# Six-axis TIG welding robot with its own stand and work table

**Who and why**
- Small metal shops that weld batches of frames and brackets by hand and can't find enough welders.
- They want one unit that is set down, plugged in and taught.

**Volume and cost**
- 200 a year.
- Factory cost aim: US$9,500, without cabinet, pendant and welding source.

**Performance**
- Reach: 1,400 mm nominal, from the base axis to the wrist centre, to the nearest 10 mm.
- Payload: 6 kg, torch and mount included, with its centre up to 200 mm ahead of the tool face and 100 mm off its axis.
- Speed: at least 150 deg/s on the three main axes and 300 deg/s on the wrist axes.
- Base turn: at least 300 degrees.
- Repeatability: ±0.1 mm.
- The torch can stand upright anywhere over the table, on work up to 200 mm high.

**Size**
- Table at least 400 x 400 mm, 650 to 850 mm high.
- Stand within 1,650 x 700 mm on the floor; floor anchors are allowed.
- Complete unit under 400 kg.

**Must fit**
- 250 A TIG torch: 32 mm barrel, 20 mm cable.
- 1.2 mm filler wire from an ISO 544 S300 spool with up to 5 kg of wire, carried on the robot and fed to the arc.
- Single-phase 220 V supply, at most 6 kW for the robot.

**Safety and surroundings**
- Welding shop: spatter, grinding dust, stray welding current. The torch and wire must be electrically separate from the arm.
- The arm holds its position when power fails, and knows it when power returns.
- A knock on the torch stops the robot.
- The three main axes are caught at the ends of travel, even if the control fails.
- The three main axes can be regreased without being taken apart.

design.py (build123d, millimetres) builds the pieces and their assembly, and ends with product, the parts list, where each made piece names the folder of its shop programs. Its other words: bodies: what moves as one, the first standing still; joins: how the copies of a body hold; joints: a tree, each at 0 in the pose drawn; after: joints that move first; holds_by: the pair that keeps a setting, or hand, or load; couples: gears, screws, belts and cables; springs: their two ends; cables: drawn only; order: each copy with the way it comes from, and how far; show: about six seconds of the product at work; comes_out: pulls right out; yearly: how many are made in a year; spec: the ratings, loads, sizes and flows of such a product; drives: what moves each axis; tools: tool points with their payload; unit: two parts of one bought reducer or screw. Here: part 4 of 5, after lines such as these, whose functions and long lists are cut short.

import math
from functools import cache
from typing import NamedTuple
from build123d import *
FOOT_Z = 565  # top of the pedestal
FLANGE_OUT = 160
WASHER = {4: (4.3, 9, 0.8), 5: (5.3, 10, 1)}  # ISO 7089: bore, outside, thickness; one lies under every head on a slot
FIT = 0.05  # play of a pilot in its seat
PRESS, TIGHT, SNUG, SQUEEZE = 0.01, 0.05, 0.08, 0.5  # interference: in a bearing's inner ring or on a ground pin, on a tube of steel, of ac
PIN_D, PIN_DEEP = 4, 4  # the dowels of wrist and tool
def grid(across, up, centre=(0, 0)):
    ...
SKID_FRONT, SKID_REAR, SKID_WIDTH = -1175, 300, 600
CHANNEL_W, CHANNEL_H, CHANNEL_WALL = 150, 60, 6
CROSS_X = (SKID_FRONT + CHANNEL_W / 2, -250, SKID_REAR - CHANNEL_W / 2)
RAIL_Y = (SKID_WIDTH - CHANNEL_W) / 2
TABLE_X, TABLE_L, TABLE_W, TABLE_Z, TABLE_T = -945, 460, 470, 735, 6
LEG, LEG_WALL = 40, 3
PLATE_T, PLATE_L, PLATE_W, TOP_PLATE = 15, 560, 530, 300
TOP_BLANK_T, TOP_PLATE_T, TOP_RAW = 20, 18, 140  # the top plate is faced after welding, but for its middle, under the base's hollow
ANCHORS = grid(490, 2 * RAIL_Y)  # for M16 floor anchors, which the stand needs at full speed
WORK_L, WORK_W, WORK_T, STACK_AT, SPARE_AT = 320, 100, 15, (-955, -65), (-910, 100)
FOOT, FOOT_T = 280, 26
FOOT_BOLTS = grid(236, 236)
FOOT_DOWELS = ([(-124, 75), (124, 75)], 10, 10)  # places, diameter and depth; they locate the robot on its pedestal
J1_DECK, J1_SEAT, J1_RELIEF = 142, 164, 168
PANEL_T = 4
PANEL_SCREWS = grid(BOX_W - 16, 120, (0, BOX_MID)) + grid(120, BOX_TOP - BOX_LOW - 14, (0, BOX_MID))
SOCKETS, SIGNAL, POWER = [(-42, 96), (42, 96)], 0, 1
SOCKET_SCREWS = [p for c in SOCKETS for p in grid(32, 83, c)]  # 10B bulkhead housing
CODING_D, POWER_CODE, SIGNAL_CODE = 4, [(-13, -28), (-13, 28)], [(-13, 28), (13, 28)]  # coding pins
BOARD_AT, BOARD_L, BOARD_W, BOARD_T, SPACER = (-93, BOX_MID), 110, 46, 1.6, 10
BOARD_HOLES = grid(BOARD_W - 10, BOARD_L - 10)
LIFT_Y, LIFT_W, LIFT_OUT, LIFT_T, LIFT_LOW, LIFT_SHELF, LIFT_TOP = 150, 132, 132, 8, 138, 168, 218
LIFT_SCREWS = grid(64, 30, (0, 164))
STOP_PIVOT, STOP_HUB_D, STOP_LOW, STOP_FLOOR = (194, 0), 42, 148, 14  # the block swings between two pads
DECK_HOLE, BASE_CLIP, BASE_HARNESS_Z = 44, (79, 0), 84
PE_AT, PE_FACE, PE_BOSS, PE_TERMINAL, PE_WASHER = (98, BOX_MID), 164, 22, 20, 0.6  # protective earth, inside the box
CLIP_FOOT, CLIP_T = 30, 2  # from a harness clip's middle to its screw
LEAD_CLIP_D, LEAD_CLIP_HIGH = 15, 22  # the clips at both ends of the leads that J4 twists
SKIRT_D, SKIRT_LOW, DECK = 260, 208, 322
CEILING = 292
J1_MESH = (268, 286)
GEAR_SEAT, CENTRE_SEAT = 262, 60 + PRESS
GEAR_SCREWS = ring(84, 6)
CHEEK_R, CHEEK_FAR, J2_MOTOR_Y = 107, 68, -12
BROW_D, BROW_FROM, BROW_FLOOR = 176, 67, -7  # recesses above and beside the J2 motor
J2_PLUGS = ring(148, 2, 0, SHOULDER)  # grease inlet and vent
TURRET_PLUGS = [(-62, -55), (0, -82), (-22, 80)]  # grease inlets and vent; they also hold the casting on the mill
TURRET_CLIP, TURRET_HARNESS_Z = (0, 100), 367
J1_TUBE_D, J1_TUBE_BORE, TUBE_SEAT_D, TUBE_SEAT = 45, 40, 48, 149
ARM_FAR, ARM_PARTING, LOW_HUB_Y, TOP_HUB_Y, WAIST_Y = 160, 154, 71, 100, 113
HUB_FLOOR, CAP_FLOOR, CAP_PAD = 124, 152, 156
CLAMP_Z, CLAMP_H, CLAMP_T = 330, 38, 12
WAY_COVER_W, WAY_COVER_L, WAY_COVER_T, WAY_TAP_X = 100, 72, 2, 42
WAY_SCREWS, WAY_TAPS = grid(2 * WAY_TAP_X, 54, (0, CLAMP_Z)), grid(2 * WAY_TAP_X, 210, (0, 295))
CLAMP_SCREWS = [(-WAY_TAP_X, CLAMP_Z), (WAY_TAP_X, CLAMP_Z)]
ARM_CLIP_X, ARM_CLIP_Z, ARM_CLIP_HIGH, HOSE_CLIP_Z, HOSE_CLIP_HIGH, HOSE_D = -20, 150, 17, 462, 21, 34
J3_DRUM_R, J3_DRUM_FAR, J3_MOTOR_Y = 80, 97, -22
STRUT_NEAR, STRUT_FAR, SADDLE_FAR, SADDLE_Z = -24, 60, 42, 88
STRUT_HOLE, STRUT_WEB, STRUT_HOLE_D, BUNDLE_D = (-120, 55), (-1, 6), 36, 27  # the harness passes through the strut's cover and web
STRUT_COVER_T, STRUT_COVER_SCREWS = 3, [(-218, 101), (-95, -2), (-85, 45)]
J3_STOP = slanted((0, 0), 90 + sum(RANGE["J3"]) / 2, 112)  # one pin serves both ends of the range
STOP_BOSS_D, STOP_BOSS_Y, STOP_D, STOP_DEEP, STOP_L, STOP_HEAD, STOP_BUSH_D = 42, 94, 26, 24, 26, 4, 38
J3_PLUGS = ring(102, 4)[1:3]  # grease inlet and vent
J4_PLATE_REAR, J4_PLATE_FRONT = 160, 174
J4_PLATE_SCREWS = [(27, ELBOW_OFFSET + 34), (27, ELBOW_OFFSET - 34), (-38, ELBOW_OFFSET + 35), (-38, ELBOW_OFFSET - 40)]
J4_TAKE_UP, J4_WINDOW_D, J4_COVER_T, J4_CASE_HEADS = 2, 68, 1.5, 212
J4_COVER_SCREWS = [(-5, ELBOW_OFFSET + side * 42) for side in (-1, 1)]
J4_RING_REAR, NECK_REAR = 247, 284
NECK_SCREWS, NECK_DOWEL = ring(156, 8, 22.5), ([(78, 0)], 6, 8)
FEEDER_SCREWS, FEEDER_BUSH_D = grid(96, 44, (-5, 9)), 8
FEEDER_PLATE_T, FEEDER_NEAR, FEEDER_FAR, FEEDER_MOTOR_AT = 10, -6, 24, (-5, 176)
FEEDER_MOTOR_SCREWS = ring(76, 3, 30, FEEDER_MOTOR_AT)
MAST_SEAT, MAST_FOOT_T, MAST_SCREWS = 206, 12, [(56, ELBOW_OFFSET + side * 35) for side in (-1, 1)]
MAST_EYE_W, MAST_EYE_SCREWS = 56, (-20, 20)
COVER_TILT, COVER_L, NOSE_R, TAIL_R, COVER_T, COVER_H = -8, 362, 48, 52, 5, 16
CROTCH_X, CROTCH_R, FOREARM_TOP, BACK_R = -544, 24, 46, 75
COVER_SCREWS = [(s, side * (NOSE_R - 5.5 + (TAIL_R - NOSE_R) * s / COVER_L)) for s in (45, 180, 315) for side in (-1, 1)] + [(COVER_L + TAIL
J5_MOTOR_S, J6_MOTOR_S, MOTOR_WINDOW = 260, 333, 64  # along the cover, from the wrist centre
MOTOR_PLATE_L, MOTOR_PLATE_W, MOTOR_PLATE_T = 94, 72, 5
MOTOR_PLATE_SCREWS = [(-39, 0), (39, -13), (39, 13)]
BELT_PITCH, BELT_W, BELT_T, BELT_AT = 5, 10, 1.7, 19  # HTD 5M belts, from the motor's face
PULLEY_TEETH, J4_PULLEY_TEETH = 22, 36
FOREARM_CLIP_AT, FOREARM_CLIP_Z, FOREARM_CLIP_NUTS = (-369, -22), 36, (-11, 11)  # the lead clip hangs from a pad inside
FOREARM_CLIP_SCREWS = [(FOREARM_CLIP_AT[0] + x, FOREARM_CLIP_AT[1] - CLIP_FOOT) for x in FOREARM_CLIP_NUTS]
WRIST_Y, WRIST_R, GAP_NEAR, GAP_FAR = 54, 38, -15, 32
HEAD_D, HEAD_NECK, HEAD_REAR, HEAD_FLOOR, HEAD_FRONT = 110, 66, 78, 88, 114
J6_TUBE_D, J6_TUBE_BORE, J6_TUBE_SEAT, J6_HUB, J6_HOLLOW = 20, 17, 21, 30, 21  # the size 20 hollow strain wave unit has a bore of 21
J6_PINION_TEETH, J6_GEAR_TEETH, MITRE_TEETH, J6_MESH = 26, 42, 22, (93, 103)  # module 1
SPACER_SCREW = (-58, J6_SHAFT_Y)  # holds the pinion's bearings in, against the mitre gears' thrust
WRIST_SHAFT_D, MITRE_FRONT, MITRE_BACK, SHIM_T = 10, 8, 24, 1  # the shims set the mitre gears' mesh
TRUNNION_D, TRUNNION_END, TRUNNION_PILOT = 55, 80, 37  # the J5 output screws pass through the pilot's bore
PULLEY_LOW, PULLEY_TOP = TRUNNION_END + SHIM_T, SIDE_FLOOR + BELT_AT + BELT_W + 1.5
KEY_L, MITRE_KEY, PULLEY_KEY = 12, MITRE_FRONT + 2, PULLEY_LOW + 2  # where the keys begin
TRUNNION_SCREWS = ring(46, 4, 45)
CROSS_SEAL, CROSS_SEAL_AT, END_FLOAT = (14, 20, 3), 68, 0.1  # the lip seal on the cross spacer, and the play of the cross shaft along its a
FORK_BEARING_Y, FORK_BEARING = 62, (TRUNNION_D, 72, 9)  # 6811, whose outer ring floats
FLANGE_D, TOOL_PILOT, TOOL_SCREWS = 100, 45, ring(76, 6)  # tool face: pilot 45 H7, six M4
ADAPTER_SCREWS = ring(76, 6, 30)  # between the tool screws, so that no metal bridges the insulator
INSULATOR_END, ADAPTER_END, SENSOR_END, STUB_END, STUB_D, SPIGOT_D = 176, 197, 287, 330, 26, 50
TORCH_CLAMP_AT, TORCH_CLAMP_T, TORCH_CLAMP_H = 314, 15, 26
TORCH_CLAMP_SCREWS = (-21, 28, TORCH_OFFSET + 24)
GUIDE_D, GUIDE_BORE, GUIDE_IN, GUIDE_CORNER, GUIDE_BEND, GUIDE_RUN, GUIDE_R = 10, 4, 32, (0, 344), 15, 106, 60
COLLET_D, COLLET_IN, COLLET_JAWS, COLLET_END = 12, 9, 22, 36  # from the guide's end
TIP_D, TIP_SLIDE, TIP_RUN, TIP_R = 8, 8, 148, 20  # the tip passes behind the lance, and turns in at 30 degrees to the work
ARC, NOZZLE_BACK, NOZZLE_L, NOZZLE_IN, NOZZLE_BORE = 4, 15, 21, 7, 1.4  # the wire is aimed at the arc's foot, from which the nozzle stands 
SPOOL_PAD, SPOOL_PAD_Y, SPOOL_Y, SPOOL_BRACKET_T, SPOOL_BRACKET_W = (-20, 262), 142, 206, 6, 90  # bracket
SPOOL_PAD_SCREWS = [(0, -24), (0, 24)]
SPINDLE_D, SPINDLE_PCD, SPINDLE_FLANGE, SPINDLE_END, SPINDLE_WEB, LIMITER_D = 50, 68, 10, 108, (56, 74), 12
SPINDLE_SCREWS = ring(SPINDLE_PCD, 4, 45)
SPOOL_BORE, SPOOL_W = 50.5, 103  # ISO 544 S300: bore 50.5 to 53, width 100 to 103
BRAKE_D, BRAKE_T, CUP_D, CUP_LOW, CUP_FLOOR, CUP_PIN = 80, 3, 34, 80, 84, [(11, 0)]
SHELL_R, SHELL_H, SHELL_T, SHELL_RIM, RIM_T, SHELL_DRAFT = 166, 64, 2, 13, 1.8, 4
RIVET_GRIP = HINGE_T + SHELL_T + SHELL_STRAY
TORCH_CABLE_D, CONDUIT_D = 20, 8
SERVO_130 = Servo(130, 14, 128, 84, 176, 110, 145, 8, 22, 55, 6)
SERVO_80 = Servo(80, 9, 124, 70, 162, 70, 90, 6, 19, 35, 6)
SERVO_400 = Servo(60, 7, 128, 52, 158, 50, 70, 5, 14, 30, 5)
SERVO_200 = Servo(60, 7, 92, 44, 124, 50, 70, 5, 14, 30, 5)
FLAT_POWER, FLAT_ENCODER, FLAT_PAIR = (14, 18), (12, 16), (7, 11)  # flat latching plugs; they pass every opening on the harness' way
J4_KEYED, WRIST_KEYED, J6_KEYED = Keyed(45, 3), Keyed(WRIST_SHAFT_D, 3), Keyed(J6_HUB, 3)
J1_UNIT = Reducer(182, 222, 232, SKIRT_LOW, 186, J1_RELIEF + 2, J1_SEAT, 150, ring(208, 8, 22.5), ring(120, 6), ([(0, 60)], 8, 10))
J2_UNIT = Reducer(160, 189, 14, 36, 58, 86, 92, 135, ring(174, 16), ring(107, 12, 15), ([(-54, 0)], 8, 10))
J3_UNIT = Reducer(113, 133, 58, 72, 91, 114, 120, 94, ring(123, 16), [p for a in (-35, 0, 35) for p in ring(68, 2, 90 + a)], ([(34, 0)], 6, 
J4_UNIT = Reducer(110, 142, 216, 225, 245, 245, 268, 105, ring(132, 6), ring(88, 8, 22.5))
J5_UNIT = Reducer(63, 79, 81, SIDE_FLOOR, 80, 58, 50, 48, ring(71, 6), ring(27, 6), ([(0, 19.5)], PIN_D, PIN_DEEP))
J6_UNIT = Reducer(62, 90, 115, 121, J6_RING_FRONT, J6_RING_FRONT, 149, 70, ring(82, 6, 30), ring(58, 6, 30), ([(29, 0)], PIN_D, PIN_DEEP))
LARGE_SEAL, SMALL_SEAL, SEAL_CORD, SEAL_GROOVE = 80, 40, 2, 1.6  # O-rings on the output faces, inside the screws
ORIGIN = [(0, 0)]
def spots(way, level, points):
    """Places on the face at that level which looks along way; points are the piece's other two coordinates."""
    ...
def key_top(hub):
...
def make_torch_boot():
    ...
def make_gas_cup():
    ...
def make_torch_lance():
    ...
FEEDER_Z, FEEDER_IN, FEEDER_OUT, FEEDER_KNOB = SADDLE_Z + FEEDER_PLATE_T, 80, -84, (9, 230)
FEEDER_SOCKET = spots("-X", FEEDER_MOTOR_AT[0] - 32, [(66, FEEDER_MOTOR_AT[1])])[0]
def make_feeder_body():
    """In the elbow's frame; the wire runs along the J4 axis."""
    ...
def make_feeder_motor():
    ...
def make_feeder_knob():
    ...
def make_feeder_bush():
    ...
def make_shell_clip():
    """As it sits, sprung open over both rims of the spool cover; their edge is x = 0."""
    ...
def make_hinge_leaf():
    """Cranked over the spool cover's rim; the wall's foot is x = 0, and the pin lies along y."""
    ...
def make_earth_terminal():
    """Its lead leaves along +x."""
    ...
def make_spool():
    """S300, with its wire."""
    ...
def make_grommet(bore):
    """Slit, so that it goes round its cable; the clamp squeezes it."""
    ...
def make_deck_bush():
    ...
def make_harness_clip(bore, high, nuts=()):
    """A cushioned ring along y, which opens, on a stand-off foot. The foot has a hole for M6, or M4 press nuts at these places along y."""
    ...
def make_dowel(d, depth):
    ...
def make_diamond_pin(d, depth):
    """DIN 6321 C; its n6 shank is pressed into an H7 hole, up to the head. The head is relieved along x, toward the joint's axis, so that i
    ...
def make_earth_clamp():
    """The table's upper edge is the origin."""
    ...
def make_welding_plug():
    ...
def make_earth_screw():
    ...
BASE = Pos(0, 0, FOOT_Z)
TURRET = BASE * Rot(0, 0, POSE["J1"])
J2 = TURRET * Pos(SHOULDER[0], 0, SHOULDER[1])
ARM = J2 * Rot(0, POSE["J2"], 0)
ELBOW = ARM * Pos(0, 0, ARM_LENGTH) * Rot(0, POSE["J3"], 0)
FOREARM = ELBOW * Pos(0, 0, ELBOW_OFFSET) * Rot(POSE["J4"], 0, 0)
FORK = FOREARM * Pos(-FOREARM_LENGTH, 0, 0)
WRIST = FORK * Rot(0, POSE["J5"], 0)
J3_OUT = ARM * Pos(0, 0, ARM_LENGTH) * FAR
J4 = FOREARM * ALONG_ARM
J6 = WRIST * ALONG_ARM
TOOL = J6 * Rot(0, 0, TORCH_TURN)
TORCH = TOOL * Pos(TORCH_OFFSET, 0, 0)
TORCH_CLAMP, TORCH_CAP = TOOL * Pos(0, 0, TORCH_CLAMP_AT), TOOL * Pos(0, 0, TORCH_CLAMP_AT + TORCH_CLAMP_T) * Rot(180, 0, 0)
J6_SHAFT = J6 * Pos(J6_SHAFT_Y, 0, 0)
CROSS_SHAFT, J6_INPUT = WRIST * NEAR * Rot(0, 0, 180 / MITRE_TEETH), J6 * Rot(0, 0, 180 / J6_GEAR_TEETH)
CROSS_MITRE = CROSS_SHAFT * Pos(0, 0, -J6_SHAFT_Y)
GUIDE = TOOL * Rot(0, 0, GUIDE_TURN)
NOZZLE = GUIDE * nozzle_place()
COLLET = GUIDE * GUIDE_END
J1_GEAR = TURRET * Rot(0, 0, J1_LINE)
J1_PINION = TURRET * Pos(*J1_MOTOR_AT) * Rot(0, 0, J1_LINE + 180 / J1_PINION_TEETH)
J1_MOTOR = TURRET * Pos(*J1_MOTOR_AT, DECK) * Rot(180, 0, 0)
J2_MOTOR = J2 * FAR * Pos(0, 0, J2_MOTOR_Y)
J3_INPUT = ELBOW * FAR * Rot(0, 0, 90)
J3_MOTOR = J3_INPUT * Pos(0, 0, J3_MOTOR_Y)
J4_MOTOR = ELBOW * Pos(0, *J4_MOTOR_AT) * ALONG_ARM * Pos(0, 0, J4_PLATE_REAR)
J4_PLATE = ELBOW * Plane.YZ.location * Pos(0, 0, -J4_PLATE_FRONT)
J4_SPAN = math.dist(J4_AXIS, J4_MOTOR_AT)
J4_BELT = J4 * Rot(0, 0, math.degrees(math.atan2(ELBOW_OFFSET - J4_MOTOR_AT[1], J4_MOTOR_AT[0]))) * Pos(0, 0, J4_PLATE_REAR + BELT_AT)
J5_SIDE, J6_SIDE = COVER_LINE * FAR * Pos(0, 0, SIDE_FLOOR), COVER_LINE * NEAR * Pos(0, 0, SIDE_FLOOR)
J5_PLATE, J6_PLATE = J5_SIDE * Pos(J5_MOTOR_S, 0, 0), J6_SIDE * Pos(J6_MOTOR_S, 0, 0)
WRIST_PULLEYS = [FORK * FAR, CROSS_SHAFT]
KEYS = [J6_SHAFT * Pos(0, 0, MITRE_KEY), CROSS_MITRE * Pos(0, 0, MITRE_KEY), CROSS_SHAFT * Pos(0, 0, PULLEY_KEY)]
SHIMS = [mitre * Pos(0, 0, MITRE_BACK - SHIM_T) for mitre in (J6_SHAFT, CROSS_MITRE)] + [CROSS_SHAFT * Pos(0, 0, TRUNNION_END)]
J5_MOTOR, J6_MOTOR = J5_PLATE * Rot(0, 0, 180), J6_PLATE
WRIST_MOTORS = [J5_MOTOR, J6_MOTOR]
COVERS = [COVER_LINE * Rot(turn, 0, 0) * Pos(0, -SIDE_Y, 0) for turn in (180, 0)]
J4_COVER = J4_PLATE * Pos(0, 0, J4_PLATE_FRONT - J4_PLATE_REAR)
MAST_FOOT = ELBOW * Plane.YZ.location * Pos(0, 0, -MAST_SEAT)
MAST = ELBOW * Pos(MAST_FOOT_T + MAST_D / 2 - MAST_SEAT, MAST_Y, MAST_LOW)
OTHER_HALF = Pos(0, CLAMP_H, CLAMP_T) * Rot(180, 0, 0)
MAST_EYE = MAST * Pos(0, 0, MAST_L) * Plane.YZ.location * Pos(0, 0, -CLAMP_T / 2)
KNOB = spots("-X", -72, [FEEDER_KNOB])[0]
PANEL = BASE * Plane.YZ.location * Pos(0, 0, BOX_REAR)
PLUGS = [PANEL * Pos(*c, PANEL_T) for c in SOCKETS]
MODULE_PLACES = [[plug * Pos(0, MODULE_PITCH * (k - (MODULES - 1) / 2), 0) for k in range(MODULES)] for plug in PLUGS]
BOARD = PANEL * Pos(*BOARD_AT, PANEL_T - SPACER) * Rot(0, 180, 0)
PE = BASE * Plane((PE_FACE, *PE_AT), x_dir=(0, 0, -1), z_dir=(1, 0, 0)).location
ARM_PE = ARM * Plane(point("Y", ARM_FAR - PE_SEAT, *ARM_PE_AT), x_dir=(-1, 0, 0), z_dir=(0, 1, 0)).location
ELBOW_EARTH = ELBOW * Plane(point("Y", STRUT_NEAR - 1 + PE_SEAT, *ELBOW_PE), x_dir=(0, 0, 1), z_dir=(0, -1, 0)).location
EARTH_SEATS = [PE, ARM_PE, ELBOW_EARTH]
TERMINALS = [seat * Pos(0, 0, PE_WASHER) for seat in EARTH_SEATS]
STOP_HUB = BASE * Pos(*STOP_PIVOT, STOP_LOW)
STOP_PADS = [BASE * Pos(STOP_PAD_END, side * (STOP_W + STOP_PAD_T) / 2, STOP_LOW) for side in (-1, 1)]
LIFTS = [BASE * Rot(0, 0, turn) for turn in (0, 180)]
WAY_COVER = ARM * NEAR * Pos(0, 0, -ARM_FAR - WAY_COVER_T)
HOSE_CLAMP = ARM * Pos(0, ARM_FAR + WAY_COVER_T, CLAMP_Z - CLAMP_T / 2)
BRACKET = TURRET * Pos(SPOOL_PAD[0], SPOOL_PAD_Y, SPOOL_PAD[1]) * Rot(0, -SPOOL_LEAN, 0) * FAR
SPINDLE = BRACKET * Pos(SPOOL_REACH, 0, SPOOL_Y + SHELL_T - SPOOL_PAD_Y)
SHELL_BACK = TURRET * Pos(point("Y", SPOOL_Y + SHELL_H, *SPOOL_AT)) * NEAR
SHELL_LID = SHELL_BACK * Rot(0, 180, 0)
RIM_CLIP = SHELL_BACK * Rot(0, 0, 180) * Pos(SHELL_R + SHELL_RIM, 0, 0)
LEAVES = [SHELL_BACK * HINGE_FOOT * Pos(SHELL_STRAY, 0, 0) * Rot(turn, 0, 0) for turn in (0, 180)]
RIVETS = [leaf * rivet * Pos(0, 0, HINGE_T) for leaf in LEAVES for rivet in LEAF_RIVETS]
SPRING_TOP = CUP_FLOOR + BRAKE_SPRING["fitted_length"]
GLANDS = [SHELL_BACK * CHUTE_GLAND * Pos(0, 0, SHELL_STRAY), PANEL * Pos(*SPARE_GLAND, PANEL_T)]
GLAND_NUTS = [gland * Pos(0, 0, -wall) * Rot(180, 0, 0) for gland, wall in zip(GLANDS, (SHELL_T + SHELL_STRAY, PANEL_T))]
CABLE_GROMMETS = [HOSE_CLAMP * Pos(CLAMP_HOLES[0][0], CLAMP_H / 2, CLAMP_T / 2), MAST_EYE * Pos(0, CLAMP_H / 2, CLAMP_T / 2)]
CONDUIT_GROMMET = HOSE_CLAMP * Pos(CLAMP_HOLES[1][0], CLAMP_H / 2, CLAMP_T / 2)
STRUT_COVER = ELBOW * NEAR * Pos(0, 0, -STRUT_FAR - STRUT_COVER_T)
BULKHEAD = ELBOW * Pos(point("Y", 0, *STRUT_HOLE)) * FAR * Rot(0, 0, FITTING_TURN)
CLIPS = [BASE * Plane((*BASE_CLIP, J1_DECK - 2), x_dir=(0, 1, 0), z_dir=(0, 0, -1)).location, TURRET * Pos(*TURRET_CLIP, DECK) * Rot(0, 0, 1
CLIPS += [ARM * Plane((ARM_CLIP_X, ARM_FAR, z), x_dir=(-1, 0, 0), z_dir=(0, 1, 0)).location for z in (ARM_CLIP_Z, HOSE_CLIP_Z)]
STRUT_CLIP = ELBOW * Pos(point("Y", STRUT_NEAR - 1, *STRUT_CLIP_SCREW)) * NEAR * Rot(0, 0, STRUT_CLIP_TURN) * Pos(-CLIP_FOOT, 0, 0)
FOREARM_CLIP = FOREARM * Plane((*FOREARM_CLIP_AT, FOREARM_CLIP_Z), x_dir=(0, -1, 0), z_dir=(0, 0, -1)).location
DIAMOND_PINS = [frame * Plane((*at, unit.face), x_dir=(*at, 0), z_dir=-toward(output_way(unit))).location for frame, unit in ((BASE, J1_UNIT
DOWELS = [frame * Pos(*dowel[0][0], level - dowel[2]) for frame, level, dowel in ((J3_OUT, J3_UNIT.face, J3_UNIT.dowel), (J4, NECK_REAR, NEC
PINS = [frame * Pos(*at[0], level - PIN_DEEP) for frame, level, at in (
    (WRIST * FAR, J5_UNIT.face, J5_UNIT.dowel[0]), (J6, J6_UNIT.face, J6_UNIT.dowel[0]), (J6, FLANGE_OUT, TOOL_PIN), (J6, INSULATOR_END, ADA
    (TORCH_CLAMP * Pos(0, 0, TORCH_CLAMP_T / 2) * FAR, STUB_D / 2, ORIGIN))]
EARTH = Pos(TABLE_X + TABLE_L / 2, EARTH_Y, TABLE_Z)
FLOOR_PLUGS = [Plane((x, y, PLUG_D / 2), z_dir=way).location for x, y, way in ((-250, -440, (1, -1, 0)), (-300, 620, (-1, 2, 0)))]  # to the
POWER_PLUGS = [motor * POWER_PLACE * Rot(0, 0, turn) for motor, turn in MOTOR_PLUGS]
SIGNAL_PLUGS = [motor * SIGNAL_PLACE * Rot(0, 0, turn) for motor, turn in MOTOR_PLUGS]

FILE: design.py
SMALL_MOTORS = [(J3_MOTOR, SERVO_80), (J4_MOTOR, SERVO_400), (J5_MOTOR, SERVO_200), (J6_MOTOR, SERVO_200)]
FLAT_POWER_PLUGS, FLAT_ENCODER_PLUGS = ([motor * flat_socket(servo, side) for motor, servo in SMALL_MOTORS] for side in (-1, 1))
FEEDER_PLUG, SENSOR_PLUG = ELBOW * FEEDER_SOCKET, TOOL * SENSOR_SOCKET
BUFFERS = [TURRET * place for place in j2_buffer_places()]
STOP_PIN = ELBOW * spots("+Y", STOP_BOSS_Y, [J3_STOP])[0]
J6_BEARINGS = [J6_SHAFT * Pos(0, 0, z) for z in (MITRE_BACK, HEAD_FLOOR - 8)]
CROSS_BEARINGS = [WRIST * NEAR * Pos(0, 0, z) for z in (WRIST_Y + 4, TRUNNION_END - 6)]


def on(frames, way, level, points):
    return [frame * p for frame in (frames if isinstance(frames, list) else [frames]) for p in spots(way, level, points)]


CAP, BUTTON, GRUB, DOG = "ISO4762", "ISO7380", "ISO4026", "ISO4028"
# Every screw but the earth screws goes in with thread locker, the flanges of motors and reducers with liquid sealant, and the grease plugs are taper plugs
SCREWS = {  # standard, size, length, body, places
    "Base bolt": (CAP, 16, 40, "frame", on(BASE, "+Z", FOOT_T - 2, FOOT_BOLTS)),
    "Earth screw": (CAP, 5, 10, "frame", on(PE, "+Z", 1 + PE_WASHER, ORIGIN)),
    "Arm earth screw": (CAP, 5, 10, "lower arm", on(ARM_PE, "+Z", 1 + PE_WASHER, ORIGIN)),
    "Elbow earth screw": (CAP, 5, 10, "elbow", on(ELBOW_EARTH, "+Z", 1 + PE_WASHER, ORIGIN)),
    "Connector plate screw": (BUTTON, 5, 12, "frame", on(PANEL, "+Z", PANEL_T, PANEL_SCREWS)),
    "Socket screw": (CAP, 4, 8, "frame", on(PANEL, "+Z", PANEL_T + 4, SOCKET_SCREWS)),
    "Board screw": (BUTTON, 3, 6, "frame", on(BOARD, "+Z", BOARD_T, BOARD_HOLES)),
    "Lifting bracket screw": (CAP, 8, 20, "frame", on(LIFTS, "+Y", LIFT_Y + LIFT_T, LIFT_SCREWS)),
    "Stop block screw": (CAP, 10, 70, "frame", on(STOP_HUB, "+Z", STOP_L + STOP_HEAD, ORIGIN)),
    "J1 outlet plug": (GRUB, 12, 12, "frame", on(BASE * J1_OUTLET, "+Z", -0.5, ORIGIN)),
    "J2 outlet plug": (GRUB, 10, 10, "lower arm", on(ARM * J2_OUTLET, "+Z", -0.5, ORIGIN)),

    "J3 outlet plug": (GRUB, 8, 8, "lower arm", on(ARM * J3_OUTLET, "+Z", -0.5, ORIGIN)),
    "Wrist grease plug": (GRUB, 6, 6, "wrist", on([WRIST * port for port in WRIST_PORTS], "+Z", -0.5, ORIGIN)),
    "Strut cover screw": (BUTTON, 5, 12, "elbow", on(ELBOW, "+Y", STRUT_FAR + STRUT_COVER_T, STRUT_COVER_SCREWS)),
    "Strut clip screw": (CAP, 6, 12, "elbow", on(STRUT_CLIP, "+Z", CLIP_T, [(CLIP_FOOT, 0)])),
    "Forearm clip screw": (BUTTON, 4, 16, "forearm", on(FOREARM, "+Z", FOREARM_TOP - 2, FOREARM_CLIP_SCREWS)),
    "Base clip screw": (CAP, 6, 12, "frame", on(CLIPS[0], "+Z", CLIP_T, [(CLIP_FOOT, 0)])),
    "Turret clip screw": (CAP, 6, 8, "turret", on(CLIPS[1], "+Z", CLIP_T, [(CLIP_FOOT, 0)])),
    "Arm clip screw": (CAP, 6, 12, "lower arm", on(CLIPS[2:], "+Z", CLIP_T, [(CLIP_FOOT, 0)])),
    "J1 carrier screw": (CAP, 12, 40, "frame", on(BASE, "-Z", J1_DECK, J1_UNIT.output_screws)),
    "J1 case screw": (CAP, 8, 35, "turret", on(TURRET, "-Z", J1_UNIT.top, J1_UNIT.case_screws)),
    "Centre gear screw": (CAP, 6, 25, "J1 centre gear", on(J1_GEAR, "+Z", J1_MESH[1] - 12, GEAR_SCREWS)),
    "J1 pinion set screw": (GRUB, 6, 8, "J1 rotor", on(J1_PINION, "+X", key_top(SERVO_130) + 8, [(0, J1_MESH[1] + 10)])),
    "J1 motor screw": (CAP, 8, 25, "turret", on(J1_MOTOR, "-Z", -SERVO_130.flange, motor_holes(SERVO_130))),
    "J2 motor screw": (CAP, 8, 25, "turret", on(J2_MOTOR, "-Z", -SERVO_130.flange, motor_holes(SERVO_130))),
    "J2 case screw": (CAP, 8, 35, "turret", on(J2 * FAR, "+Z", J2_UNIT.top, J2_UNIT.case_screws)),
    "J2 input screw": (CAP, 6, 55, "J2 rotor", on(J2 * FAR, "+Z", 82, ORIGIN)),
    "J2 output screw": (CAP, 10, 45, "lower arm", on(ARM, "+Y", HUB_FLOOR - 4, J2_UNIT.output_screws)),
    "Grease plug": (GRUB, 8, 8, "turret", on(TURRET, "+Z", DECK + 1, TURRET_PLUGS)),
    "J2 grease plug": (GRUB, 8, 8, "turret", on(TURRET, "-Y", BROW_FLOOR + 0.5, J2_PLUGS)),
    "J3 grease plug": (GRUB, 8, 8, "elbow", on(ELBOW, "-Y", STRUT_NEAR, J3_PLUGS)),
    "Way cover screw": (BUTTON, 5, 12, "lower arm", on(ARM, "+Y", ARM_FAR + WAY_COVER_T, WAY_SCREWS)),
    "Hose clamp screw": (CAP, 5, 50, "lower arm", on(ARM, "+Y", ARM_FAR + WAY_COVER_T + CLAMP_H, CLAMP_SCREWS)),
    "J3 output screw": (CAP, 10, 35, "lower arm", on(J3_OUT, "+Z", CAP_FLOOR - 12, J3_UNIT.output_screws)),
    "J3 case screw": (CAP, 5, 30, "elbow", on(ELBOW, "+Y", J3_UNIT.top, J3_UNIT.case_screws)),
    "J3 input screw": (CAP, 5, 60, "J3 rotor", on(J3_INPUT, "+Z", 58, ORIGIN)),
    "J3 motor screw": (CAP, 6, 20, "elbow", on(J3_MOTOR, "-Z", -SERVO_80.flange, motor_holes(SERVO_80))),
    "J3 stop screw": (CAP, 10, 70, "elbow", on(STOP_PIN, "+Z", STOP_L + STOP_HEAD, ORIGIN)),
    "J4 case screw": (CAP, 5, 25, "elbow", on(J4, "-Z", J4_CASE_HEADS, J4_UNIT.case_screws)),
    "J4 output screw": (CAP, 5, 20, "forearm", on(J4, "+Z", J4_UNIT.face + 10, J4_UNIT.output_screws)),
    "Forearm screw": (CAP, 5, 35, "forearm", on(J4, "-Z", NECK_REAR - 25, NECK_SCREWS)),
    "J4 pulley set screw": (GRUB, 4, 4, "J4 wave generator", on(J4, "+Y", 26.5, [(0, J4_PLATE_REAR + BELT_AT + BELT_W + 6.5)])),
    "J4 motor screw": (CAP, 5, 16, "elbow", on(J4_MOTOR, "-Z", -SERVO_400.flange, motor_holes(SERVO_400))),
    "J4 plate screw": (CAP, 5, 25, "elbow", on(ELBOW, "+X", WASHER[5][2] - J4_PLATE_REAR, J4_PLATE_SCREWS)),
    "J4 motor set screw": (GRUB, 4, 5, "J4 rotor", on(J4_MOTOR, "+X", key_top(SERVO_400) + 5, [(0, 11.5)])),
    "J4 cover screw": (BUTTON, 4, 8, "elbow", on(J4_COVER, "+Z", J4_COVER_T, J4_COVER_SCREWS)),
    "Mast screw": (CAP, 8, 30, "elbow", on(MAST_FOOT, "+Z", MAST_FOOT_T, MAST_SCREWS)),
    "Mast eye screw": (CAP, 5, 30, "elbow", on(MAST_EYE, "+Y", CLAMP_H, [(x, CLAMP_T / 2) for x in MAST_EYE_SCREWS])),
    "Feeder screw": (CAP, 6, 30, "elbow", on(ELBOW, "+Z", FEEDER_Z + 8, FEEDER_SCREWS)),
    "Feeder motor screw": (CAP, 5, 16, "elbow", on(ELBOW, "+Y", FEEDER_FAR + 6, FEEDER_MOTOR_SCREWS)),
    "J5 motor screw": (CAP, 5, 12, "forearm", on(J5_MOTOR, "-Z", -SERVO_200.flange, motor_holes(SERVO_200))),
    "J6 motor screw": (CAP, 5, 12, "forearm", on(J6_MOTOR, "-Z", -SERVO_200.flange, motor_holes(SERVO_200))),
    "J5 plate screw": (CAP, 4, 12, "forearm", on(J5_PLATE, "+Z", MOTOR_PLATE_T + WASHER[4][2], MOTOR_PLATE_SCREWS)),
    "J6 plate screw": (CAP, 4, 12, "forearm", on(J6_PLATE, "+Z", MOTOR_PLATE_T + WASHER[4][2], MOTOR_PLATE_SCREWS)),
    "J5 motor set screw": (GRUB, 4, 5, "J5 rotor", on(J5_MOTOR, "+X", key_top(SERVO_200) + 5, [(0, 11.5)])),
    "J6 motor set screw": (GRUB, 4, 5, "J6 rotor", on(J6_MOTOR, "+X", key_top(SERVO_200) + 5, [(0, 11.5)])),
    "J5 pulley screw": (BUTTON, 4, 10, "J5 wave generator", on(WRIST_PULLEYS[0], "+Z", PULLEY_TOP + 1, ORIGIN)),
    "J6 pulley screw": (BUTTON, 4, 10, "J6 cross shaft", on(WRIST_PULLEYS[1], "+Z", PULLEY_TOP + 1, ORIGIN)),
    "Side cover screw": (CAP, 4, 12, "forearm", on(COVERS, "-Y", -COVER_T, COVER_SCREWS)),
    "J5 case screw": (CAP, 4, 16, "forearm", on(FORK * FAR, "+Z", J5_UNIT.top, J5_UNIT.case_screws)),
    "J5 output screw": (CAP, 5, 25, "wrist", on(WRIST, "-Y", GAP_FAR, J5_UNIT.output_screws)),
    "Trunnion screw": (CAP, 4, 35, "wrist", on(WRIST, "-Y", -TRUNNION_END, TRUNNION_SCREWS)),
    "Cross mitre set screw": (GRUB, 4, 4, "J6 cross shaft", on(CROSS_MITRE, "+Y", 9, [(0, 18)])),
    "Pinion mitre set screw": (GRUB, 4, 4, "J6 pinion shaft", on(J6_SHAFT, "+Y", 9, [(0, 18)])),
    "Spacer set screw": (GRUB, 5, 25, "wrist", on(WRIST, "+Z", WRIST_R - FIT / 2, [SPACER_SCREW])),
    "J6 gear set screw": (GRUB, 4, 4, "J6 wave generator", on(J6_INPUT, "+Y", 19, [(0, J6_MESH[1] + 5.5)])),
    "J6 case screw": (CAP, 4, 30, "wrist", on(J6, "+Z", J6_UNIT.top, J6_UNIT.case_screws)),
    "J6 output screw": (CAP, 4, 12, "flange", on(J6, "+Z", FLANGE_OUT - 5, J6_UNIT.output_screws)),
    "Tool screw": (CAP, 4, 16, "flange", on(J6, "+Z", INSULATOR_END - 7, TOOL_SCREWS)),
    "Adapter screw": (CAP, 4, 16, "flange", on(J6, "+Z", INSULATOR_END + 7, ADAPTER_SCREWS)),
    "Sensor set screw": (GRUB, 6, 20, "flange", on([J6, J6 * Rot(0, 0, 180)], "+X", SPIGOT_D / 2 + 20 - FIT / 2, [(0, ADAPTER_END - 8)])),
    "Guide set screw": (DOG, 4, 8, "flange", [TOOL * GUIDE_SCREW * Pos(0, 0, -1.5)]),
    "Torch clamp screw": (CAP, 5, 35, "flange", on(TORCH_CAP, "+Y", TORCH_CLAMP_H, [(x, TORCH_CLAMP_T / 2) for x in TORCH_CLAMP_SCREWS])),
    "Spool bracket screw": (CAP, 10, 20, "turret", on(BRACKET, "+Z", SPOOL_BRACKET_T, SPOOL_PAD_SCREWS)),
    "Spindle screw": (CAP, 8, 16, "turret", on(SPINDLE, "-Z", -SHELL_T - SPOOL_BRACKET_T, SPINDLE_SCREWS)),
    "Spool screw": ("ROD", 8, 60, "turret", on(SPINDLE, "+Z", SPINDLE_WEB[0] + 63, ORIGIN)),
}


def screws(name):
    standard, size, length, _, places = SCREWS[name]
    return [place * make_screw(standard, size, length) for place in places]


def each(places, piece):
    return [place * piece for place in places]


if __name__ == "__main__":
    rotor_130, stator_130 = make_rotor(SERVO_130, 6), make_stator(SERVO_130)
    inner_6812, outer_6812 = bearing_rings(60, 78, 10)
    inner_6811, outer_6811 = bearing_rings(*FORK_BEARING)
    inner_6000, outer_6000 = bearing_rings(10, 26, 8)
    inner_6900, outer_6900 = bearing_rings(10, 22, 6)
    assembly = Compound(children=[
        *each([Pos(SKID_FRONT, y, CHANNEL_H) for y in (-RAIL_Y, RAIL_Y)], make_skid_rail()),  # Skid rail
        *each([Pos(*anchor) for anchor in ANCHORS], make_anchor_sleeve()),  # Anchor sleeve
        *each([Pos(x, CHANNEL_W - SKID_WIDTH / 2, CHANNEL_H) * Rot(0, 0, 90) for x in CROSS_X], make_skid_cross_member()),  # Skid cross member
        *each([Pos(x, y, CHANNEL_H) * Rot(0, 0, -90 * math.copysign(1, y)) for x, y in grid(TABLE_L - LEG, TABLE_W - LEG, (TABLE_X, 0))], make_table_leg()),  # Table leg
        Pos(TABLE_X, 0, TABLE_Z - TABLE_T) * make_table_top(),  # Table top-1
        Pos(0, 0, CHANNEL_H) * make_foot_plate(),  # Foot plate-1
        Pos(0, 0, CHANNEL_H + PLATE_T) * make_column(),  # Column-1
        Pos(0, 0, FOOT_Z - TOP_PLATE_T) * make_top_plate(),  # Top plate-1
        *each(on(BASE, "+Z", -FOOT_DOWELS[2], FOOT_DOWELS[0]), make_dowel(*FOOT_DOWELS[1:])),  # Foot dowel
        *each([Pos(*STACK_AT, TABLE_Z + k * WORK_T) for k in range(3)] + [Pos(*SPARE_AT, TABLE_Z)], make_work_bar()),  # Work bar
        *each(FLOOR_PLUGS, make_welding_plug()),  # Welding plug
        EARTH * make_earth_clamp(),  # Earth clamp-1
        EARTH * Pos(-22, 0, 0) * make_earth_screw(),  # Earth clamp screw-1
        BASE * make_base(),  # Base-1
        PANEL * make_connector_plate(),  # Connector plate-1
        PLUGS[POWER] * make_socket(POWER_CODE),  # Base socket-1
        PLUGS[POWER] * make_hood(POWER_CODE),  # Base plug-1
        PLUGS[SIGNAL] * make_socket(SIGNAL_CODE),  # Signal socket-1
        PLUGS[SIGNAL] * make_hood(SIGNAL_CODE),  # Signal plug-1
        *each(MODULE_PLACES[POWER], make_module()),  # Base module
        *each(MODULE_PLACES[SIGNAL], make_module()),  # Signal module
        *each(on(BOARD, "+Z", -SPACER, BOARD_HOLES), make_ring(3, 4.2, SPACER, 0)),  # Board spacer
        BOARD * make_battery_board(),  # Battery board-1
        *each(TERMINALS, make_earth_terminal()),  # Earth terminal
        *each(EARTH_SEATS, make_ring(5.3, 10, PE_WASHER, 0)),  # Toothed lock washer
        *each([lift * NEAR * Pos(0, 0, -LIFT_Y - LIFT_T) for lift in LIFTS], make_lifting_back()),  # Lifting back
        *each([lift * Pos(0, LIFT_Y + LIFT_T, LIFT_SHELF - LIFT_T) for lift in LIFTS], make_lifting_shelf()),  # Lifting shelf
        *each([lift * Pos(x - LIFT_T / 2, LIFT_Y + LIFT_T, LIFT_SHELF) * Plane.YZ.location for lift in LIFTS for x in (LIFT_T - LIFT_W / 2, LIFT_W / 2 - LIFT_T)], make_lifting_gusset()),  # Lifting gusset
        BASE * Pos(0, 0, STOP_LOW) * make_stop_block(),  # Stop block-1
        *each(STOP_PADS, make_stop_pad()),  # Stop pad
        BASE * make_j1_cable_tube(),  # J1 cable tube-1
        BASE * make_reducer_output(J1_UNIT, 12, 22, 64.4, LARGE_SEAL),  # J1 reducer carrier-1
        BASE * Pos(0, 0, J1_SEAT + SEAL_GROOVE / 2) * make_o_ring(LARGE_SEAL),  # J1 O-ring-1
        TURRET * make_reducer_case(J1_UNIT, 8),  # J1 reducer case-1
        J1_GEAR * make_j1_input(),  # J1 reducer input-1
        J1_GEAR * make_centre_gear(),  # Centre gear-1
        TURRET * Pos(0, 0, CEILING) * inner_6812,  # Centre bearing inner-1
        TURRET * Pos(0, 0, CEILING) * outer_6812,  # Centre bearing outer-1
        TURRET * Pos(0, 0, CEILING + 13) * make_ring(J1_TUBE_D, 62, 7),  # J1 lip seal-1
        TURRET * make_turret(),  # Turret-1
        TURRET * Pos(0, 0, DECK - 1.5) * make_ring(J1_TUBE_BORE - 1, TUBE_SEAT_D + SQUEEZE, 7, 1),  # Turret bush-1
        J1_PINION * make_j1_pinion(),  # J1 pinion-1
        J1_MOTOR * stator_130,  # J1 stator-1
        J1_PINION * Pos(0, 0, DECK) * Rot(180, 0, 0) * rotor_130,  # J1 rotor-1
        J2_MOTOR * stator_130,  # J2 stator-1
        J2_MOTOR * rotor_130,  # J2 rotor-1
        *each(POWER_PLUGS, make_motor_plug(POWER_SOCKET[1])),  # Power plug
        *each(SIGNAL_PLUGS, make_motor_plug(SIGNAL_SOCKET[1])),  # Encoder plug
        *each(FLAT_POWER_PLUGS, make_flat_plug(FLAT_POWER)),  # Flat power plug
        *each(FLAT_ENCODER_PLUGS, make_flat_plug(FLAT_ENCODER)),  # Flat encoder plug
        *each([FEEDER_PLUG, SENSOR_PLUG], make_flat_plug(FLAT_PAIR)),  # Two-pole plug
        J2 * FAR * make_reducer_case(J2_UNIT, 8),  # J2 reducer case-1
        ARM * FAR * make_reducer_output(J2_UNIT, 10, 22, 36.4, LARGE_SEAL),  # J2 reducer output-1
        J2 * FAR * make_input_gear(SERVO_130, J2_MOTOR_Y, 36, 26, 82, 6, 82),  # J2 input gear-1
        ARM * FAR * Pos(0, 0, J2_UNIT.face - SEAL_GROOVE / 2) * make_o_ring(LARGE_SEAL),  # J2 O-ring-1
        *each(BUFFERS, make_stop_buffer()),  # Stop buffer
        *each([STOP_PIN, STOP_HUB], make_stop_sleeve()),  # Stop sleeve
        STOP_PIN * make_ring(STOP_D, STOP_BUSH_D, STOP_L, 1),  # Stop bush-1
        BRACKET * make_spool_bracket(),  # Spool bracket-1
        SHELL_BACK * make_spool_cover_back(),  # Spool cover back-1
        SHELL_LID * make_spool_cover_lid(),  # Spool cover lid-1
        RIM_CLIP * make_shell_clip(),  # Spool cover clip-1
        LEAVES[0] * make_hinge_leaf(),  # Hinge back leaf-1
        LEAVES[1] * make_hinge_leaf(),  # Hinge lid leaf-1
        *each(RIVETS, make_rivet(4, RIVET_GRIP)),  # Hinge rivet
        *each(on(SPINDLE, "-Z", 0, SPINDLE_SCREWS), make_ring(8.4, LIMITER_D, SHELL_T, 0)),  # Spindle spacer
        *each(GLANDS, make_gland()),  # Gland
        *each(GLAND_NUTS, make_nut(16, 24, 8)),  # Gland nut
        SPINDLE * make_spindle(),  # Spindle-1
        SPINDLE * Pos(0, 0, SPINDLE_FLANGE) * make_spool(),  # Wire spool-1
        SPINDLE * Pos(0, 0, SPINDLE_FLANGE + SPOOL_W) * make_ring(CUP_D + 0.5, BRAKE_D, BRAKE_T, 0),  # Spool brake-1
        SPINDLE * make_spool_washer(),  # Spool washer-1
        SPINDLE * Pos(*CUP_PIN[0], SPINDLE_WEB[1] - 6) * make_dowel(PIN_D, 10),  # Brake pin-1
        SPINDLE * Pos(0, 0, CUP_FLOOR) * make_brake_spring(),  # Brake spring-1
        SPINDLE * Pos(0, 0, SPRING_TOP) * make_ring(8.4, 16, 1.6, 0),  # Spring washer-1
        SPINDLE * Pos(0, 0, SPRING_TOP + 1.6) * make_nut(8, 13, 6.8, 2.4),  # Brake nut-1
        ARM * make_lower_arm(),  # Lower arm-1
        WAY_COVER * make_way_cover(),  # Way cover-1
        *each([HOSE_CLAMP, HOSE_CLAMP * OTHER_HALF], make_hose_clamp()),  # Hose clamp
        *each(CABLE_GROMMETS, make_grommet(TORCH_CABLE_D)),  # Cable grommet
        CONDUIT_GROMMET * make_grommet(CONDUIT_D),  # Conduit grommet-1
        STRUT_COVER * make_strut_cover(),  # Strut cover-1
        BULKHEAD * make_hose_fitting(),  # Hose fitting-1
        BULKHEAD * Pos(0, 0, STRUT_FAR - 6) * make_ring(STRUT_HOLE_D, STRUT_HOLE_D + 8, 6),  # Hose fitting nut-1
        BULKHEAD * make_strut_bush(),  # Strut bush-1
        STRUT_CLIP * make_harness_clip(LEAD_CLIP_D, LEAD_CLIP_HIGH),  # Strut lead clip-1

        FOREARM_CLIP * make_harness_clip(LEAD_CLIP_D, LEAD_CLIP_HIGH, FOREARM_CLIP_NUTS),  # Forearm lead clip-1
        BASE * make_deck_bush(),  # Deck bush-1
        CLIPS[0] * make_harness_clip(44, J1_DECK - 2 - BASE_HARNESS_Z),  # Base harness clip-1
        CLIPS[1] * make_harness_clip(BUNDLE_D, TURRET_HARNESS_Z - DECK),  # Turret harness clip-1
        CLIPS[2] * make_harness_clip(BUNDLE_D, ARM_CLIP_HIGH),  # Arm harness clip-1
        CLIPS[3] * make_harness_clip(HOSE_D, HOSE_CLIP_HIGH),  # Hose clip-1
        *each(DIAMOND_PINS, make_diamond_pin(*J1_UNIT.dowel[1:])),  # Large dowel
        *each(DOWELS, make_dowel(*J3_UNIT.dowel[1:])),  # Small dowel
        *each(PINS, make_dowel(PIN_D, PIN_DEEP)),  # Wrist dowel
        ELBOW * FAR * make_reducer_case(J3_UNIT, 5),  # J3 reducer case-1
        J3_OUT * make_reducer_output(J3_UNIT, 10, 19, 22.4, SMALL_SEAL),  # J3 reducer output-1
        J3_INPUT * make_input_gear(SERVO_80, J3_MOTOR_Y, 30, 22, 112, 5, 58),  # J3 input gear-1
        J3_OUT * Pos(0, 0, J3_UNIT.face - SEAL_GROOVE / 2) * make_o_ring(SMALL_SEAL),  # J3 O-ring-1
        ELBOW * make_elbow_housing(),  # Elbow housing-1
        J3_MOTOR * make_stator(SERVO_80),  # J3 stator-1
        J3_MOTOR * make_rotor(SERVO_80, 5),  # J3 rotor-1
        J4_PLATE * make_j4_motor_plate(),  # J4 motor plate-1
        *each(on(ELBOW, "+X", -J4_PLATE_REAR, J4_PLATE_SCREWS), make_washer(5)),  # J4 plate washer
        J4_COVER * make_j4_belt_cover(),  # J4 belt cover-1
        J4_MOTOR * make_stator(SERVO_400),  # J4 stator-1
        J4_MOTOR * make_rotor(SERVO_400),  # J4 rotor-1
        *each([J4_MOTOR, *WRIST_MOTORS], make_motor_pulley()),  # Motor pulley
        J4_BELT * make_belt(J4_SPAN, J4_PULLEY_TEETH),  # J4 belt-1
        J4 * make_j4_pulley(),  # J4 pulley-1
        J4 * make_reducer_case(J4_UNIT, 5, threaded=True),  # J4 reducer case-1
        J4 * make_reducer_output(J4_UNIT, 5, 14, 45.4, cam=J4_CAM),  # J4 reducer output-1
        J4 * make_wave_generator(J4_PLATE_FRONT + 2, [*round_cam(J4_KEYED.shaft, J4_CAM), (J4_KEYED.shaft, J4_UNIT.face - 2)], 36, J4_KEYED, (179, 199)),  # J4 wave generator-1
        J4 * make_j4_ring(),  # J4 ring-1
        J4 * make_j4_cable_tube(),  # J4 cable tube-1
        MAST_FOOT * make_mast_foot(),  # Mast foot-1
        MAST * make_mast(),  # Mast-1
        MAST_EYE * make_mast_eye(),  # Mast eye-1
        MAST_EYE * OTHER_HALF * make_mast_eye_cap(),  # Mast eye cap-1
        ELBOW * Pos(0, 0, SADDLE_Z) * make_feeder_plate(),  # Feeder plate-1
        ELBOW * make_feeder_body(),  # Feeder body-1
        *each(on(ELBOW, "+Z", FEEDER_Z + 6, FEEDER_SCREWS), make_feeder_bush()),  # Feeder bush
        ELBOW * make_feeder_motor(),  # Feeder motor-1
        ELBOW * KNOB * make_feeder_knob(),  # Feeder knob-1
        FOREARM * make_forearm(),  # Forearm-1
        *each(COVERS, make_side_cover()),  # Side cover
        *each([J5_PLATE, J6_PLATE], make_wrist_motor_plate()),  # Wrist motor plate
        *each(on([J5_PLATE, J6_PLATE], "+Z", MOTOR_PLATE_T, MOTOR_PLATE_SCREWS), make_washer(4)),  # Wrist plate washer
        *each(WRIST_MOTORS, make_stator(SERVO_200)),  # Wrist stator
        *each(WRIST_MOTORS, make_rotor(SERVO_200)),  # Wrist rotor
        *each(WRIST_PULLEYS, make_wrist_pulley()),  # Wrist pulley
        *each(on(WRIST_PULLEYS, "+Z", PULLEY_TOP, ORIGIN), make_ring(4.3, 15, 1, 0)),  # Pulley washer
        *each(KEYS, make_key()),  # Wrist key
        *each(SHIMS, make_ring(WRIST_SHAFT_D + 0.1, 14, SHIM_T, 0)),  # Shim pack
        J5_SIDE * Pos(0, 0, BELT_AT) * make_belt(J5_MOTOR_S, PULLEY_TEETH),  # J5 belt-1
        J6_SIDE * Pos(0, 0, BELT_AT) * make_belt(J6_MOTOR_S, PULLEY_TEETH),  # J6 belt-1
        FORK * FAR * make_reducer_case(J5_UNIT, 4),  # J5 reducer case-1
        WRIST * FAR * make_reducer_output(J5_UNIT, 5, 10, WRIST_SHAFT_D + 5.4, cam=J5_CAM),  # J5 reducer output-1
        FORK * FAR * make_wave_generator(J5_UNIT.nose, [*round_cam(WRIST_SHAFT_D + 5, J5_CAM), (WRIST_SHAFT_D + 5, PULLEY_LOW), (WRIST_SHAFT_D, PULLEY_TOP - 0.5)], 0, WRIST_KEYED, (PULLEY_KEY, PULLEY_KEY + KEY_L), 4),  # J5 wave generator-1
        WRIST * make_wrist_housing(),  # Wrist housing-1
        WRIST * NEAR * Pos(0, 0, -GAP_NEAR) * make_ring(0, TRUNNION_PILOT, 4),  # Wrist sealing cap-1
        WRIST * NEAR * make_trunnion(),  # Trunnion-1
        FORK * NEAR * Pos(0, 0, FORK_BEARING_Y) * inner_6811,  # Fork bearing inner-1
        FORK * NEAR * Pos(0, 0, FORK_BEARING_Y) * outer_6811,  # Fork bearing outer-1
        CROSS_SHAFT * make_cross_shaft(),  # Cross shaft-1
        CROSS_SHAFT * make_cross_spacer(),  # Cross spacer-1
        WRIST * NEAR * Pos(0, 0, CROSS_SEAL_AT) * make_ring(*CROSS_SEAL),  # Cross lip seal-1
        *each(CROSS_BEARINGS, inner_6900),  # Cross bearing inner
        *each(CROSS_BEARINGS, outer_6900),  # Cross bearing outer
        *each([CROSS_MITRE, J6_SHAFT], make_mitre_gear()),  # Mitre gear
        J6_SHAFT * make_j6_pinion_shaft(),  # J6 pinion shaft-1
        J6_SHAFT * make_bearing_spacer(),  # Bearing spacer-1
        *each(J6_BEARINGS, inner_6000),  # Pinion bearing inner
        *each(J6_BEARINGS, outer_6000),  # Pinion bearing outer
        J6_SHAFT * make_outer_spacer(),  # Outer spacer-1
        J6 * Pos(0, 0, HEAD_FLOOR - 4) * make_ring(30, 37, 4),  # J6 lip seal-1
        J6_INPUT * make_j6_gear(),  # J6 gear-1
        J6 * make_j6_ring(),  # J6 ring-1
        J6 * make_reducer_case(J6_UNIT, 4),  # J6 reducer case-1
        J6 * make_reducer_output(J6_UNIT, 4, 10, 30.4, cam=J6_CAM),  # J6 reducer output-1
        J6_INPUT * make_wave_generator(HEAD_REAR + 4, [*round_cam(J6_HUB, J6_CAM), (J6_HUB, J6_UNIT.face - 2)], J6_HOLLOW, J6_KEYED, (J6_MESH[0] + 2, J6_MESH[1] + 8)),  # J6 wave generator-1
        J6 * make_tool_flange(),  # Tool flange-1
        J6 * make_j6_cable_tube(),  # J6 cable tube-1
        J6 * make_insulator(),  # Insulator-1
        J6 * make_sensor_adapter(),  # Sensor adapter-1
        TOOL * make_sensor(),  # Collision sensor-1
        GUIDE * make_wire_guide(),  # Wire guide-1
        COLLET * make_guide_collet(),  # Guide collet-1
        COLLET * make_collet_nut(),  # Collet nut-1
        GUIDE * make_guide_tip(),  # Guide tip-1
        NOZZLE * make_wire_nozzle(),  # Wire nozzle-1
        TORCH_CLAMP * make_torch_clamp(),  # Torch clamp-1
        TORCH_CAP * make_torch_clamp_cap(),  # Torch clamp cap-1
        TORCH * make_torch_body(),  # Torch body-1
        TORCH * make_torch_boot(),  # Torch boot-1
        TORCH * make_gas_cup(),  # Gas cup-1
        TORCH * make_torch_lance(),  # Torch lance-1
        *screws("Base bolt"),  # Base bolt
        *screws("Earth screw"),  # Earth screw
        *screws("Arm earth screw"),  # Arm earth screw
        *screws("Elbow earth screw"),  # Elbow earth screw
        *screws("Connector plate screw"),  # Connector plate screw
        *screws("Socket screw"),  # Socket screw
        *screws("Board screw"),  # Board screw
        *screws("Lifting bracket screw"),  # Lifting bracket screw
        *screws("Stop block screw"),  # Stop block screw
        *screws("J1 outlet plug"),  # J1 outlet plug
        *screws("J2 outlet plug"),  # J2 outlet plug
        *screws("J3 outlet plug"),  # J3 outlet plug
        *screws("Wrist grease plug"),  # Wrist grease plug
        *screws("Strut cover screw"),  # Strut cover screw
        *screws("Strut clip screw"),  # Strut clip screw
        *screws("Forearm clip screw"),  # Forearm clip screw
        *screws("Base clip screw"),  # Base clip screw
        *screws("Turret clip screw"),  # Turret clip screw
        *screws("Arm clip screw"),  # Arm clip screw
        *screws("J1 carrier screw"),  # J1 carrier screw
        *screws("J1 case screw"),  # J1 case screw
        *screws("Centre gear screw"),  # Centre gear screw
        *screws("J1 pinion set screw"),  # J1 pinion set screw
        *screws("J1 motor screw"),  # J1 motor screw
        *screws("J2 motor screw"),  # J2 motor screw
        *screws("J2 case screw"),  # J2 case screw
        *screws("J2 input screw"),  # J2 input screw
        *screws("J2 output screw"),  # J2 output screw
        *screws("Grease plug"),  # Grease plug
        *screws("J2 grease plug"),  # J2 grease plug
        *screws("J3 grease plug"),  # J3 grease plug
        *screws("Way cover screw"),  # Way cover screw
        *screws("Hose clamp screw"),  # Hose clamp screw
        *screws("J3 output screw"),  # J3 output screw
        *screws("J3 case screw"),  # J3 case screw
        *screws("J3 input screw"),  # J3 input screw
        *screws("J3 motor screw"),  # J3 motor screw
        *screws("J3 stop screw"),  # J3 stop screw
        *screws("J4 case screw"),  # J4 case screw
        *screws("J4 output screw"),  # J4 output screw
        *screws("Forearm screw"),  # Forearm screw
        *screws("J4 pulley set screw"),  # J4 pulley set screw
        *screws("J4 motor screw"),  # J4 motor screw
        *screws("J4 plate screw"),  # J4 plate screw
        *screws("J4 motor set screw"),  # J4 motor set screw
        *screws("J4 cover screw"),  # J4 cover screw
        *screws("Mast screw"),  # Mast screw
        *screws("Mast eye screw"),  # Mast eye screw
        *screws("Feeder screw"),  # Feeder screw
        *screws("Feeder motor screw"),  # Feeder motor screw
        *screws("J5 motor screw"),  # J5 motor screw
        *screws("J6 motor screw"),  # J6 motor screw
        *screws("J5 plate screw"),  # J5 plate screw
        *screws("J6 plate screw"),  # J6 plate screw
        *screws("J5 motor set screw"),  # J5 motor set screw
        *screws("J6 motor set screw"),  # J6 motor set screw
        *screws("J5 pulley screw"),  # J5 pulley screw
        *screws("J6 pulley screw"),  # J6 pulley screw
        *screws("Side cover screw"),  # Side cover screw
        *screws("J5 case screw"),  # J5 case screw
        *screws("J5 output screw"),  # J5 output screw
        *screws("Trunnion screw"),  # Trunnion screw
        *screws("Cross mitre set screw"),  # Cross mitre set screw
        *screws("Pinion mitre set screw"),  # Pinion mitre set screw
        *screws("Spacer set screw"),  # Spacer set screw
        *screws("J6 gear set screw"),  # J6 gear set screw
        *screws("J6 case screw"),  # J6 case screw
        *screws("J6 output screw"),  # J6 output screw
        *screws("Tool screw"),  # Tool screw
        *screws("Adapter screw"),  # Adapter screw
        *screws("Sensor set screw"),  # Sensor set screw
        *screws("Guide set screw"),  # Guide set screw
        *screws("Torch clamp screw"),  # Torch clamp screw
        *screws("Spool bracket screw"),  # Spool bracket screw
        *screws("Spindle screw"),  # Spindle screw
        *screws("Spool screw"),  # Spool screw
    ])


# ================================================================ the product
def made(material, finish, **words):
    return dict(material=material, finish=finish, **words)


def bought(name, finish, grams, *threads, material="steel", **words):
    return dict(bought=name, finish=finish, material=material, grams=grams, **words, **({"threads": list(threads)} if threads else {}))


def output_threads(unit, size, depth):
    return [thread(size, p, depth) for p in spots(output_way(unit), unit.face, unit.output_screws)]


def named(piece, count):
    return [f"{piece}-{k + 1}" for k in range(count)]


def screw_names(name):
    return named(name, len(SCREWS[name][4]))


def where(frame, *p):
    return list((frame * Pos(*p)).position)


def heading(frame, *d):
    return list(((frame * Pos(*d)).position - frame.position).normalized())


S235, A356, AL, C45, CRMO, POM = "mild steel S235", "aluminium A356", "aluminium 6061-T6", "steel C45", "alloy steel 42CrMo4", "acetal (POM)"
BLACK, GREY, ORANGE = "#1d1d21 paint", "#a7abad paint", "#e4502a paint"
MADE = {
    **{name: made(S235, BLACK) for name in ("Skid rail", "Anchor sleeve", "Skid cross member", "Table leg", "Foot plate", "Column", "Top plate")},
    "Table top": made(S235, "blackened steel"),  # bare mill scale, oiled, so that it carries the welding current
    **{name: made(S235, BLACK) for name in ("Connector plate", "Lifting back", "Lifting shelf", "Lifting gusset", "Spool bracket", "Mast foot", "Mast", "Mast eye", "Mast eye cap", "Strut cover")},
    **{name: made(S235, "blackened steel") for name in ("Stop block", "Wrist motor plate")},
    "Base": made("cast iron", BLACK),
    "Turret": made("ductile iron", ORANGE),
    **{name: made(A356, GREY) for name in ("Lower arm", "Elbow housing", "Forearm", "Side cover")},
    **{name: made(AL, GREY) for name in ("Wrist housing", "J4 motor plate")},
    **{name: made("aluminium 5052-H32", GREY) for name in ("Way cover", "J4 belt cover")},
    "J4 ring": made(AL, "#d9603c paint"),
    "J6 ring": made(AL, "#e07a30 paint"),
    **{name: made(AL, "aluminium") for name in ("J4 pulley", "Wrist pulley", "Hose clamp", "Sensor adapter", "Torch clamp", "Torch clamp cap", "Spindle", "Spool washer")},
    **{name: made(CRMO, "steel") for name in ("Centre gear", "J1 pinion", "J6 pinion shaft", "J6 gear")},
    **{name: made(C45, "steel") for name in ("J1 cable tube", "Trunnion", "Cross shaft", "Cross spacer", "Bearing spacer", "Outer spacer")},
    "Stop sleeve": made(C45, "blackened steel"),
    "Tool flange": made("stainless steel 304", "stainless steel"),
    **{name: made(POM, "black plastic") for name in ("J4 cable tube", "J6 cable tube")},
    **{name: made("phenolic laminate", "black plastic") for name in ("Insulator", "Feeder plate")},
    **{name: made("ABS", "#2c2d33 plastic") for name in ("Spool cover back", "Spool cover lid")},
    "Wire guide": made("copper", "copper", threads=[thread(GUIDE_D, GUIDE_END, COLLET_IN + 2, male=True, pitch=1)]),
    "Guide tip": made("stainless steel 304", "stainless steel", threads=[thread(TIP_D, nozzle_place(), NOZZLE_IN + 2, male=True)]),
    "Battery board": made("FR4", "green"),
    "Brake spring": made("spring steel", "steel"),
}
MOTOR = "AC servo motor 220 V {}, 24 V brake, 17-bit absolute encoder, shaft seal, thermal protector"
J1_M, J2_M, J3_M, J4_M, WRIST_M = (MOTOR.format(size) for size in ("1.5 kW 7.2 N m, to 3000 rpm", "1.8 kW 8.6 N m, to 3000 rpm", "750 W 2.4 N m, to 5000 rpm", "400 W 1.27 N m, to 5000 rpm", "200 W 0.64 N m, to 5000 rpm"))
J1_R, J2_R, J3_R = "hollow cycloidal reducer 490 N m, 32.54:1", "compact cycloidal reducer size 80, 784 N m, 101:1", "compact cycloidal reducer size 25, 245 N m, 137:1"
J4_R, J5_R, J6_R = "hollow strain wave reducer size 32, 50:1", "strain wave reducer size 17, 80:1", "hollow strain wave reducer size 20, 30:1"
TIG, FEEDER, EARTH_CLAMP, HINGE = "TIG machine torch 250 A", "four-roll wire feed block", "screw earth clamp 400 A", "cranked hinge 60"
POWER_CONNECTOR = "modular heavy-duty connector 10B, 8 modules of 6 poles 250 V 20 A, male on the robot, coding A"
SIGNAL_CONNECTOR = "modular heavy-duty connector 10B, 8 screened modules of 6 poles 50 V 2 A, female on the robot, coding B"
SOCKET_THREADS = [thread(s[1], place, 10, male=True, pitch=1.5) for s, place in ((POWER_SOCKET, POWER_PLACE), (SIGNAL_SOCKET, SIGNAL_PLACE))]
BOUGHT = {
    **{f"{j} stator": bought(name, "#1b1c20 paint", 8700, *SOCKET_THREADS) for j, name in (("J1", J1_M), ("J2", J2_M))},
    **{f"{j} rotor": bought(name, "steel", 290, thread(6, Pos(0, 0, SERVO_130.out), 20)) for j, name in (("J1", J1_M), ("J2", J2_M))},
    "J3 stator": bought(J3_M, "#1b1c20 paint", 3300),
    "J3 rotor": bought(J3_M, "steel", 170, thread(5, Pos(0, 0, SERVO_80.out), 20)),
    "J4 stator": bought(J4_M, "#1b1c20 paint", 1700),
    "J4 rotor": bought(J4_M, "steel", 85),
    "Wrist stator": bought(WRIST_M, "#1b1c20 paint", 1200),
    "Wrist rotor": bought(WRIST_M, "steel", 85),
    "Power plug": bought("angled circular plug, 7 poles 500 V 20 A", "#3a3d3a paint", 110, thread(POWER_SOCKET[1], Pos(), 10, pitch=1.5), material="zinc"),
    "Encoder plug": bought("angled circular plug, 7 poles 5 V shielded", "#3a3d3a paint", 50, thread(SIGNAL_SOCKET[1], Pos(), 10, pitch=1.5), material="zinc"),
    "Flat power plug": bought("keyed latching motor plug, 6 poles 250 V 12 A", "black plastic", 3, material="PA6"),
    "Flat encoder plug": bought("keyed latching encoder plug, 7 poles 5 V shielded", "black plastic", 2, material="PA6"),
    "Two-pole plug": bought("keyed latching plug, 2 poles 24 V 5 A", "black plastic", 1, material="PA6"),
    "J1 reducer case": bought(J1_R, "steel", 6500),
    "J1 reducer carrier": bought(J1_R, "steel", 4900, *output_threads(J1_UNIT, 12, 22)),
    "J1 reducer input": bought(J1_R, "steel", 1400, *(thread(6, p, 14) for p in spots("+Z", GEAR_SEAT - 3, GEAR_SCREWS))),
    "J2 reducer case": bought(J2_R, "steel", 4000),
    "J2 reducer output": bought(J2_R, "steel", 5300, *output_threads(J2_UNIT, 10, 22)),
    "J2 input gear": bought(J2_R, "steel", 380),
    "J3 reducer case": bought(J3_R, "steel", 1550),
    "J3 reducer output": bought(J3_R, "steel", 2250, *output_threads(J3_UNIT, 10, 19)),
    "J3 input gear": bought(J3_R, "steel", 340),
    "J4 reducer case": bought(J4_R, "steel", 1200, *(thread(5, p, 20) for p in spots("-Z", J4_UNIT.seat, J4_UNIT.case_screws))),
    "J4 reducer output": bought(J4_R, "steel", 1600, *output_threads(J4_UNIT, 5, 14)),
    "J4 wave generator": bought(J4_R, "steel", 600),
    "J5 reducer case": bought(J5_R, "steel", 330),
    "J5 reducer output": bought(J5_R, "steel", 300, *output_threads(J5_UNIT, 5, 10)),
    "J5 wave generator": bought(J5_R, "steel", 70, thread(4, Pos(0, 0, PULLEY_TOP - 0.5), 12)),
    "J6 reducer case": bought(J6_R, "steel", 380),
    "J6 reducer output": bought(J6_R, "steel", 560, *output_threads(J6_UNIT, 4, 10)),
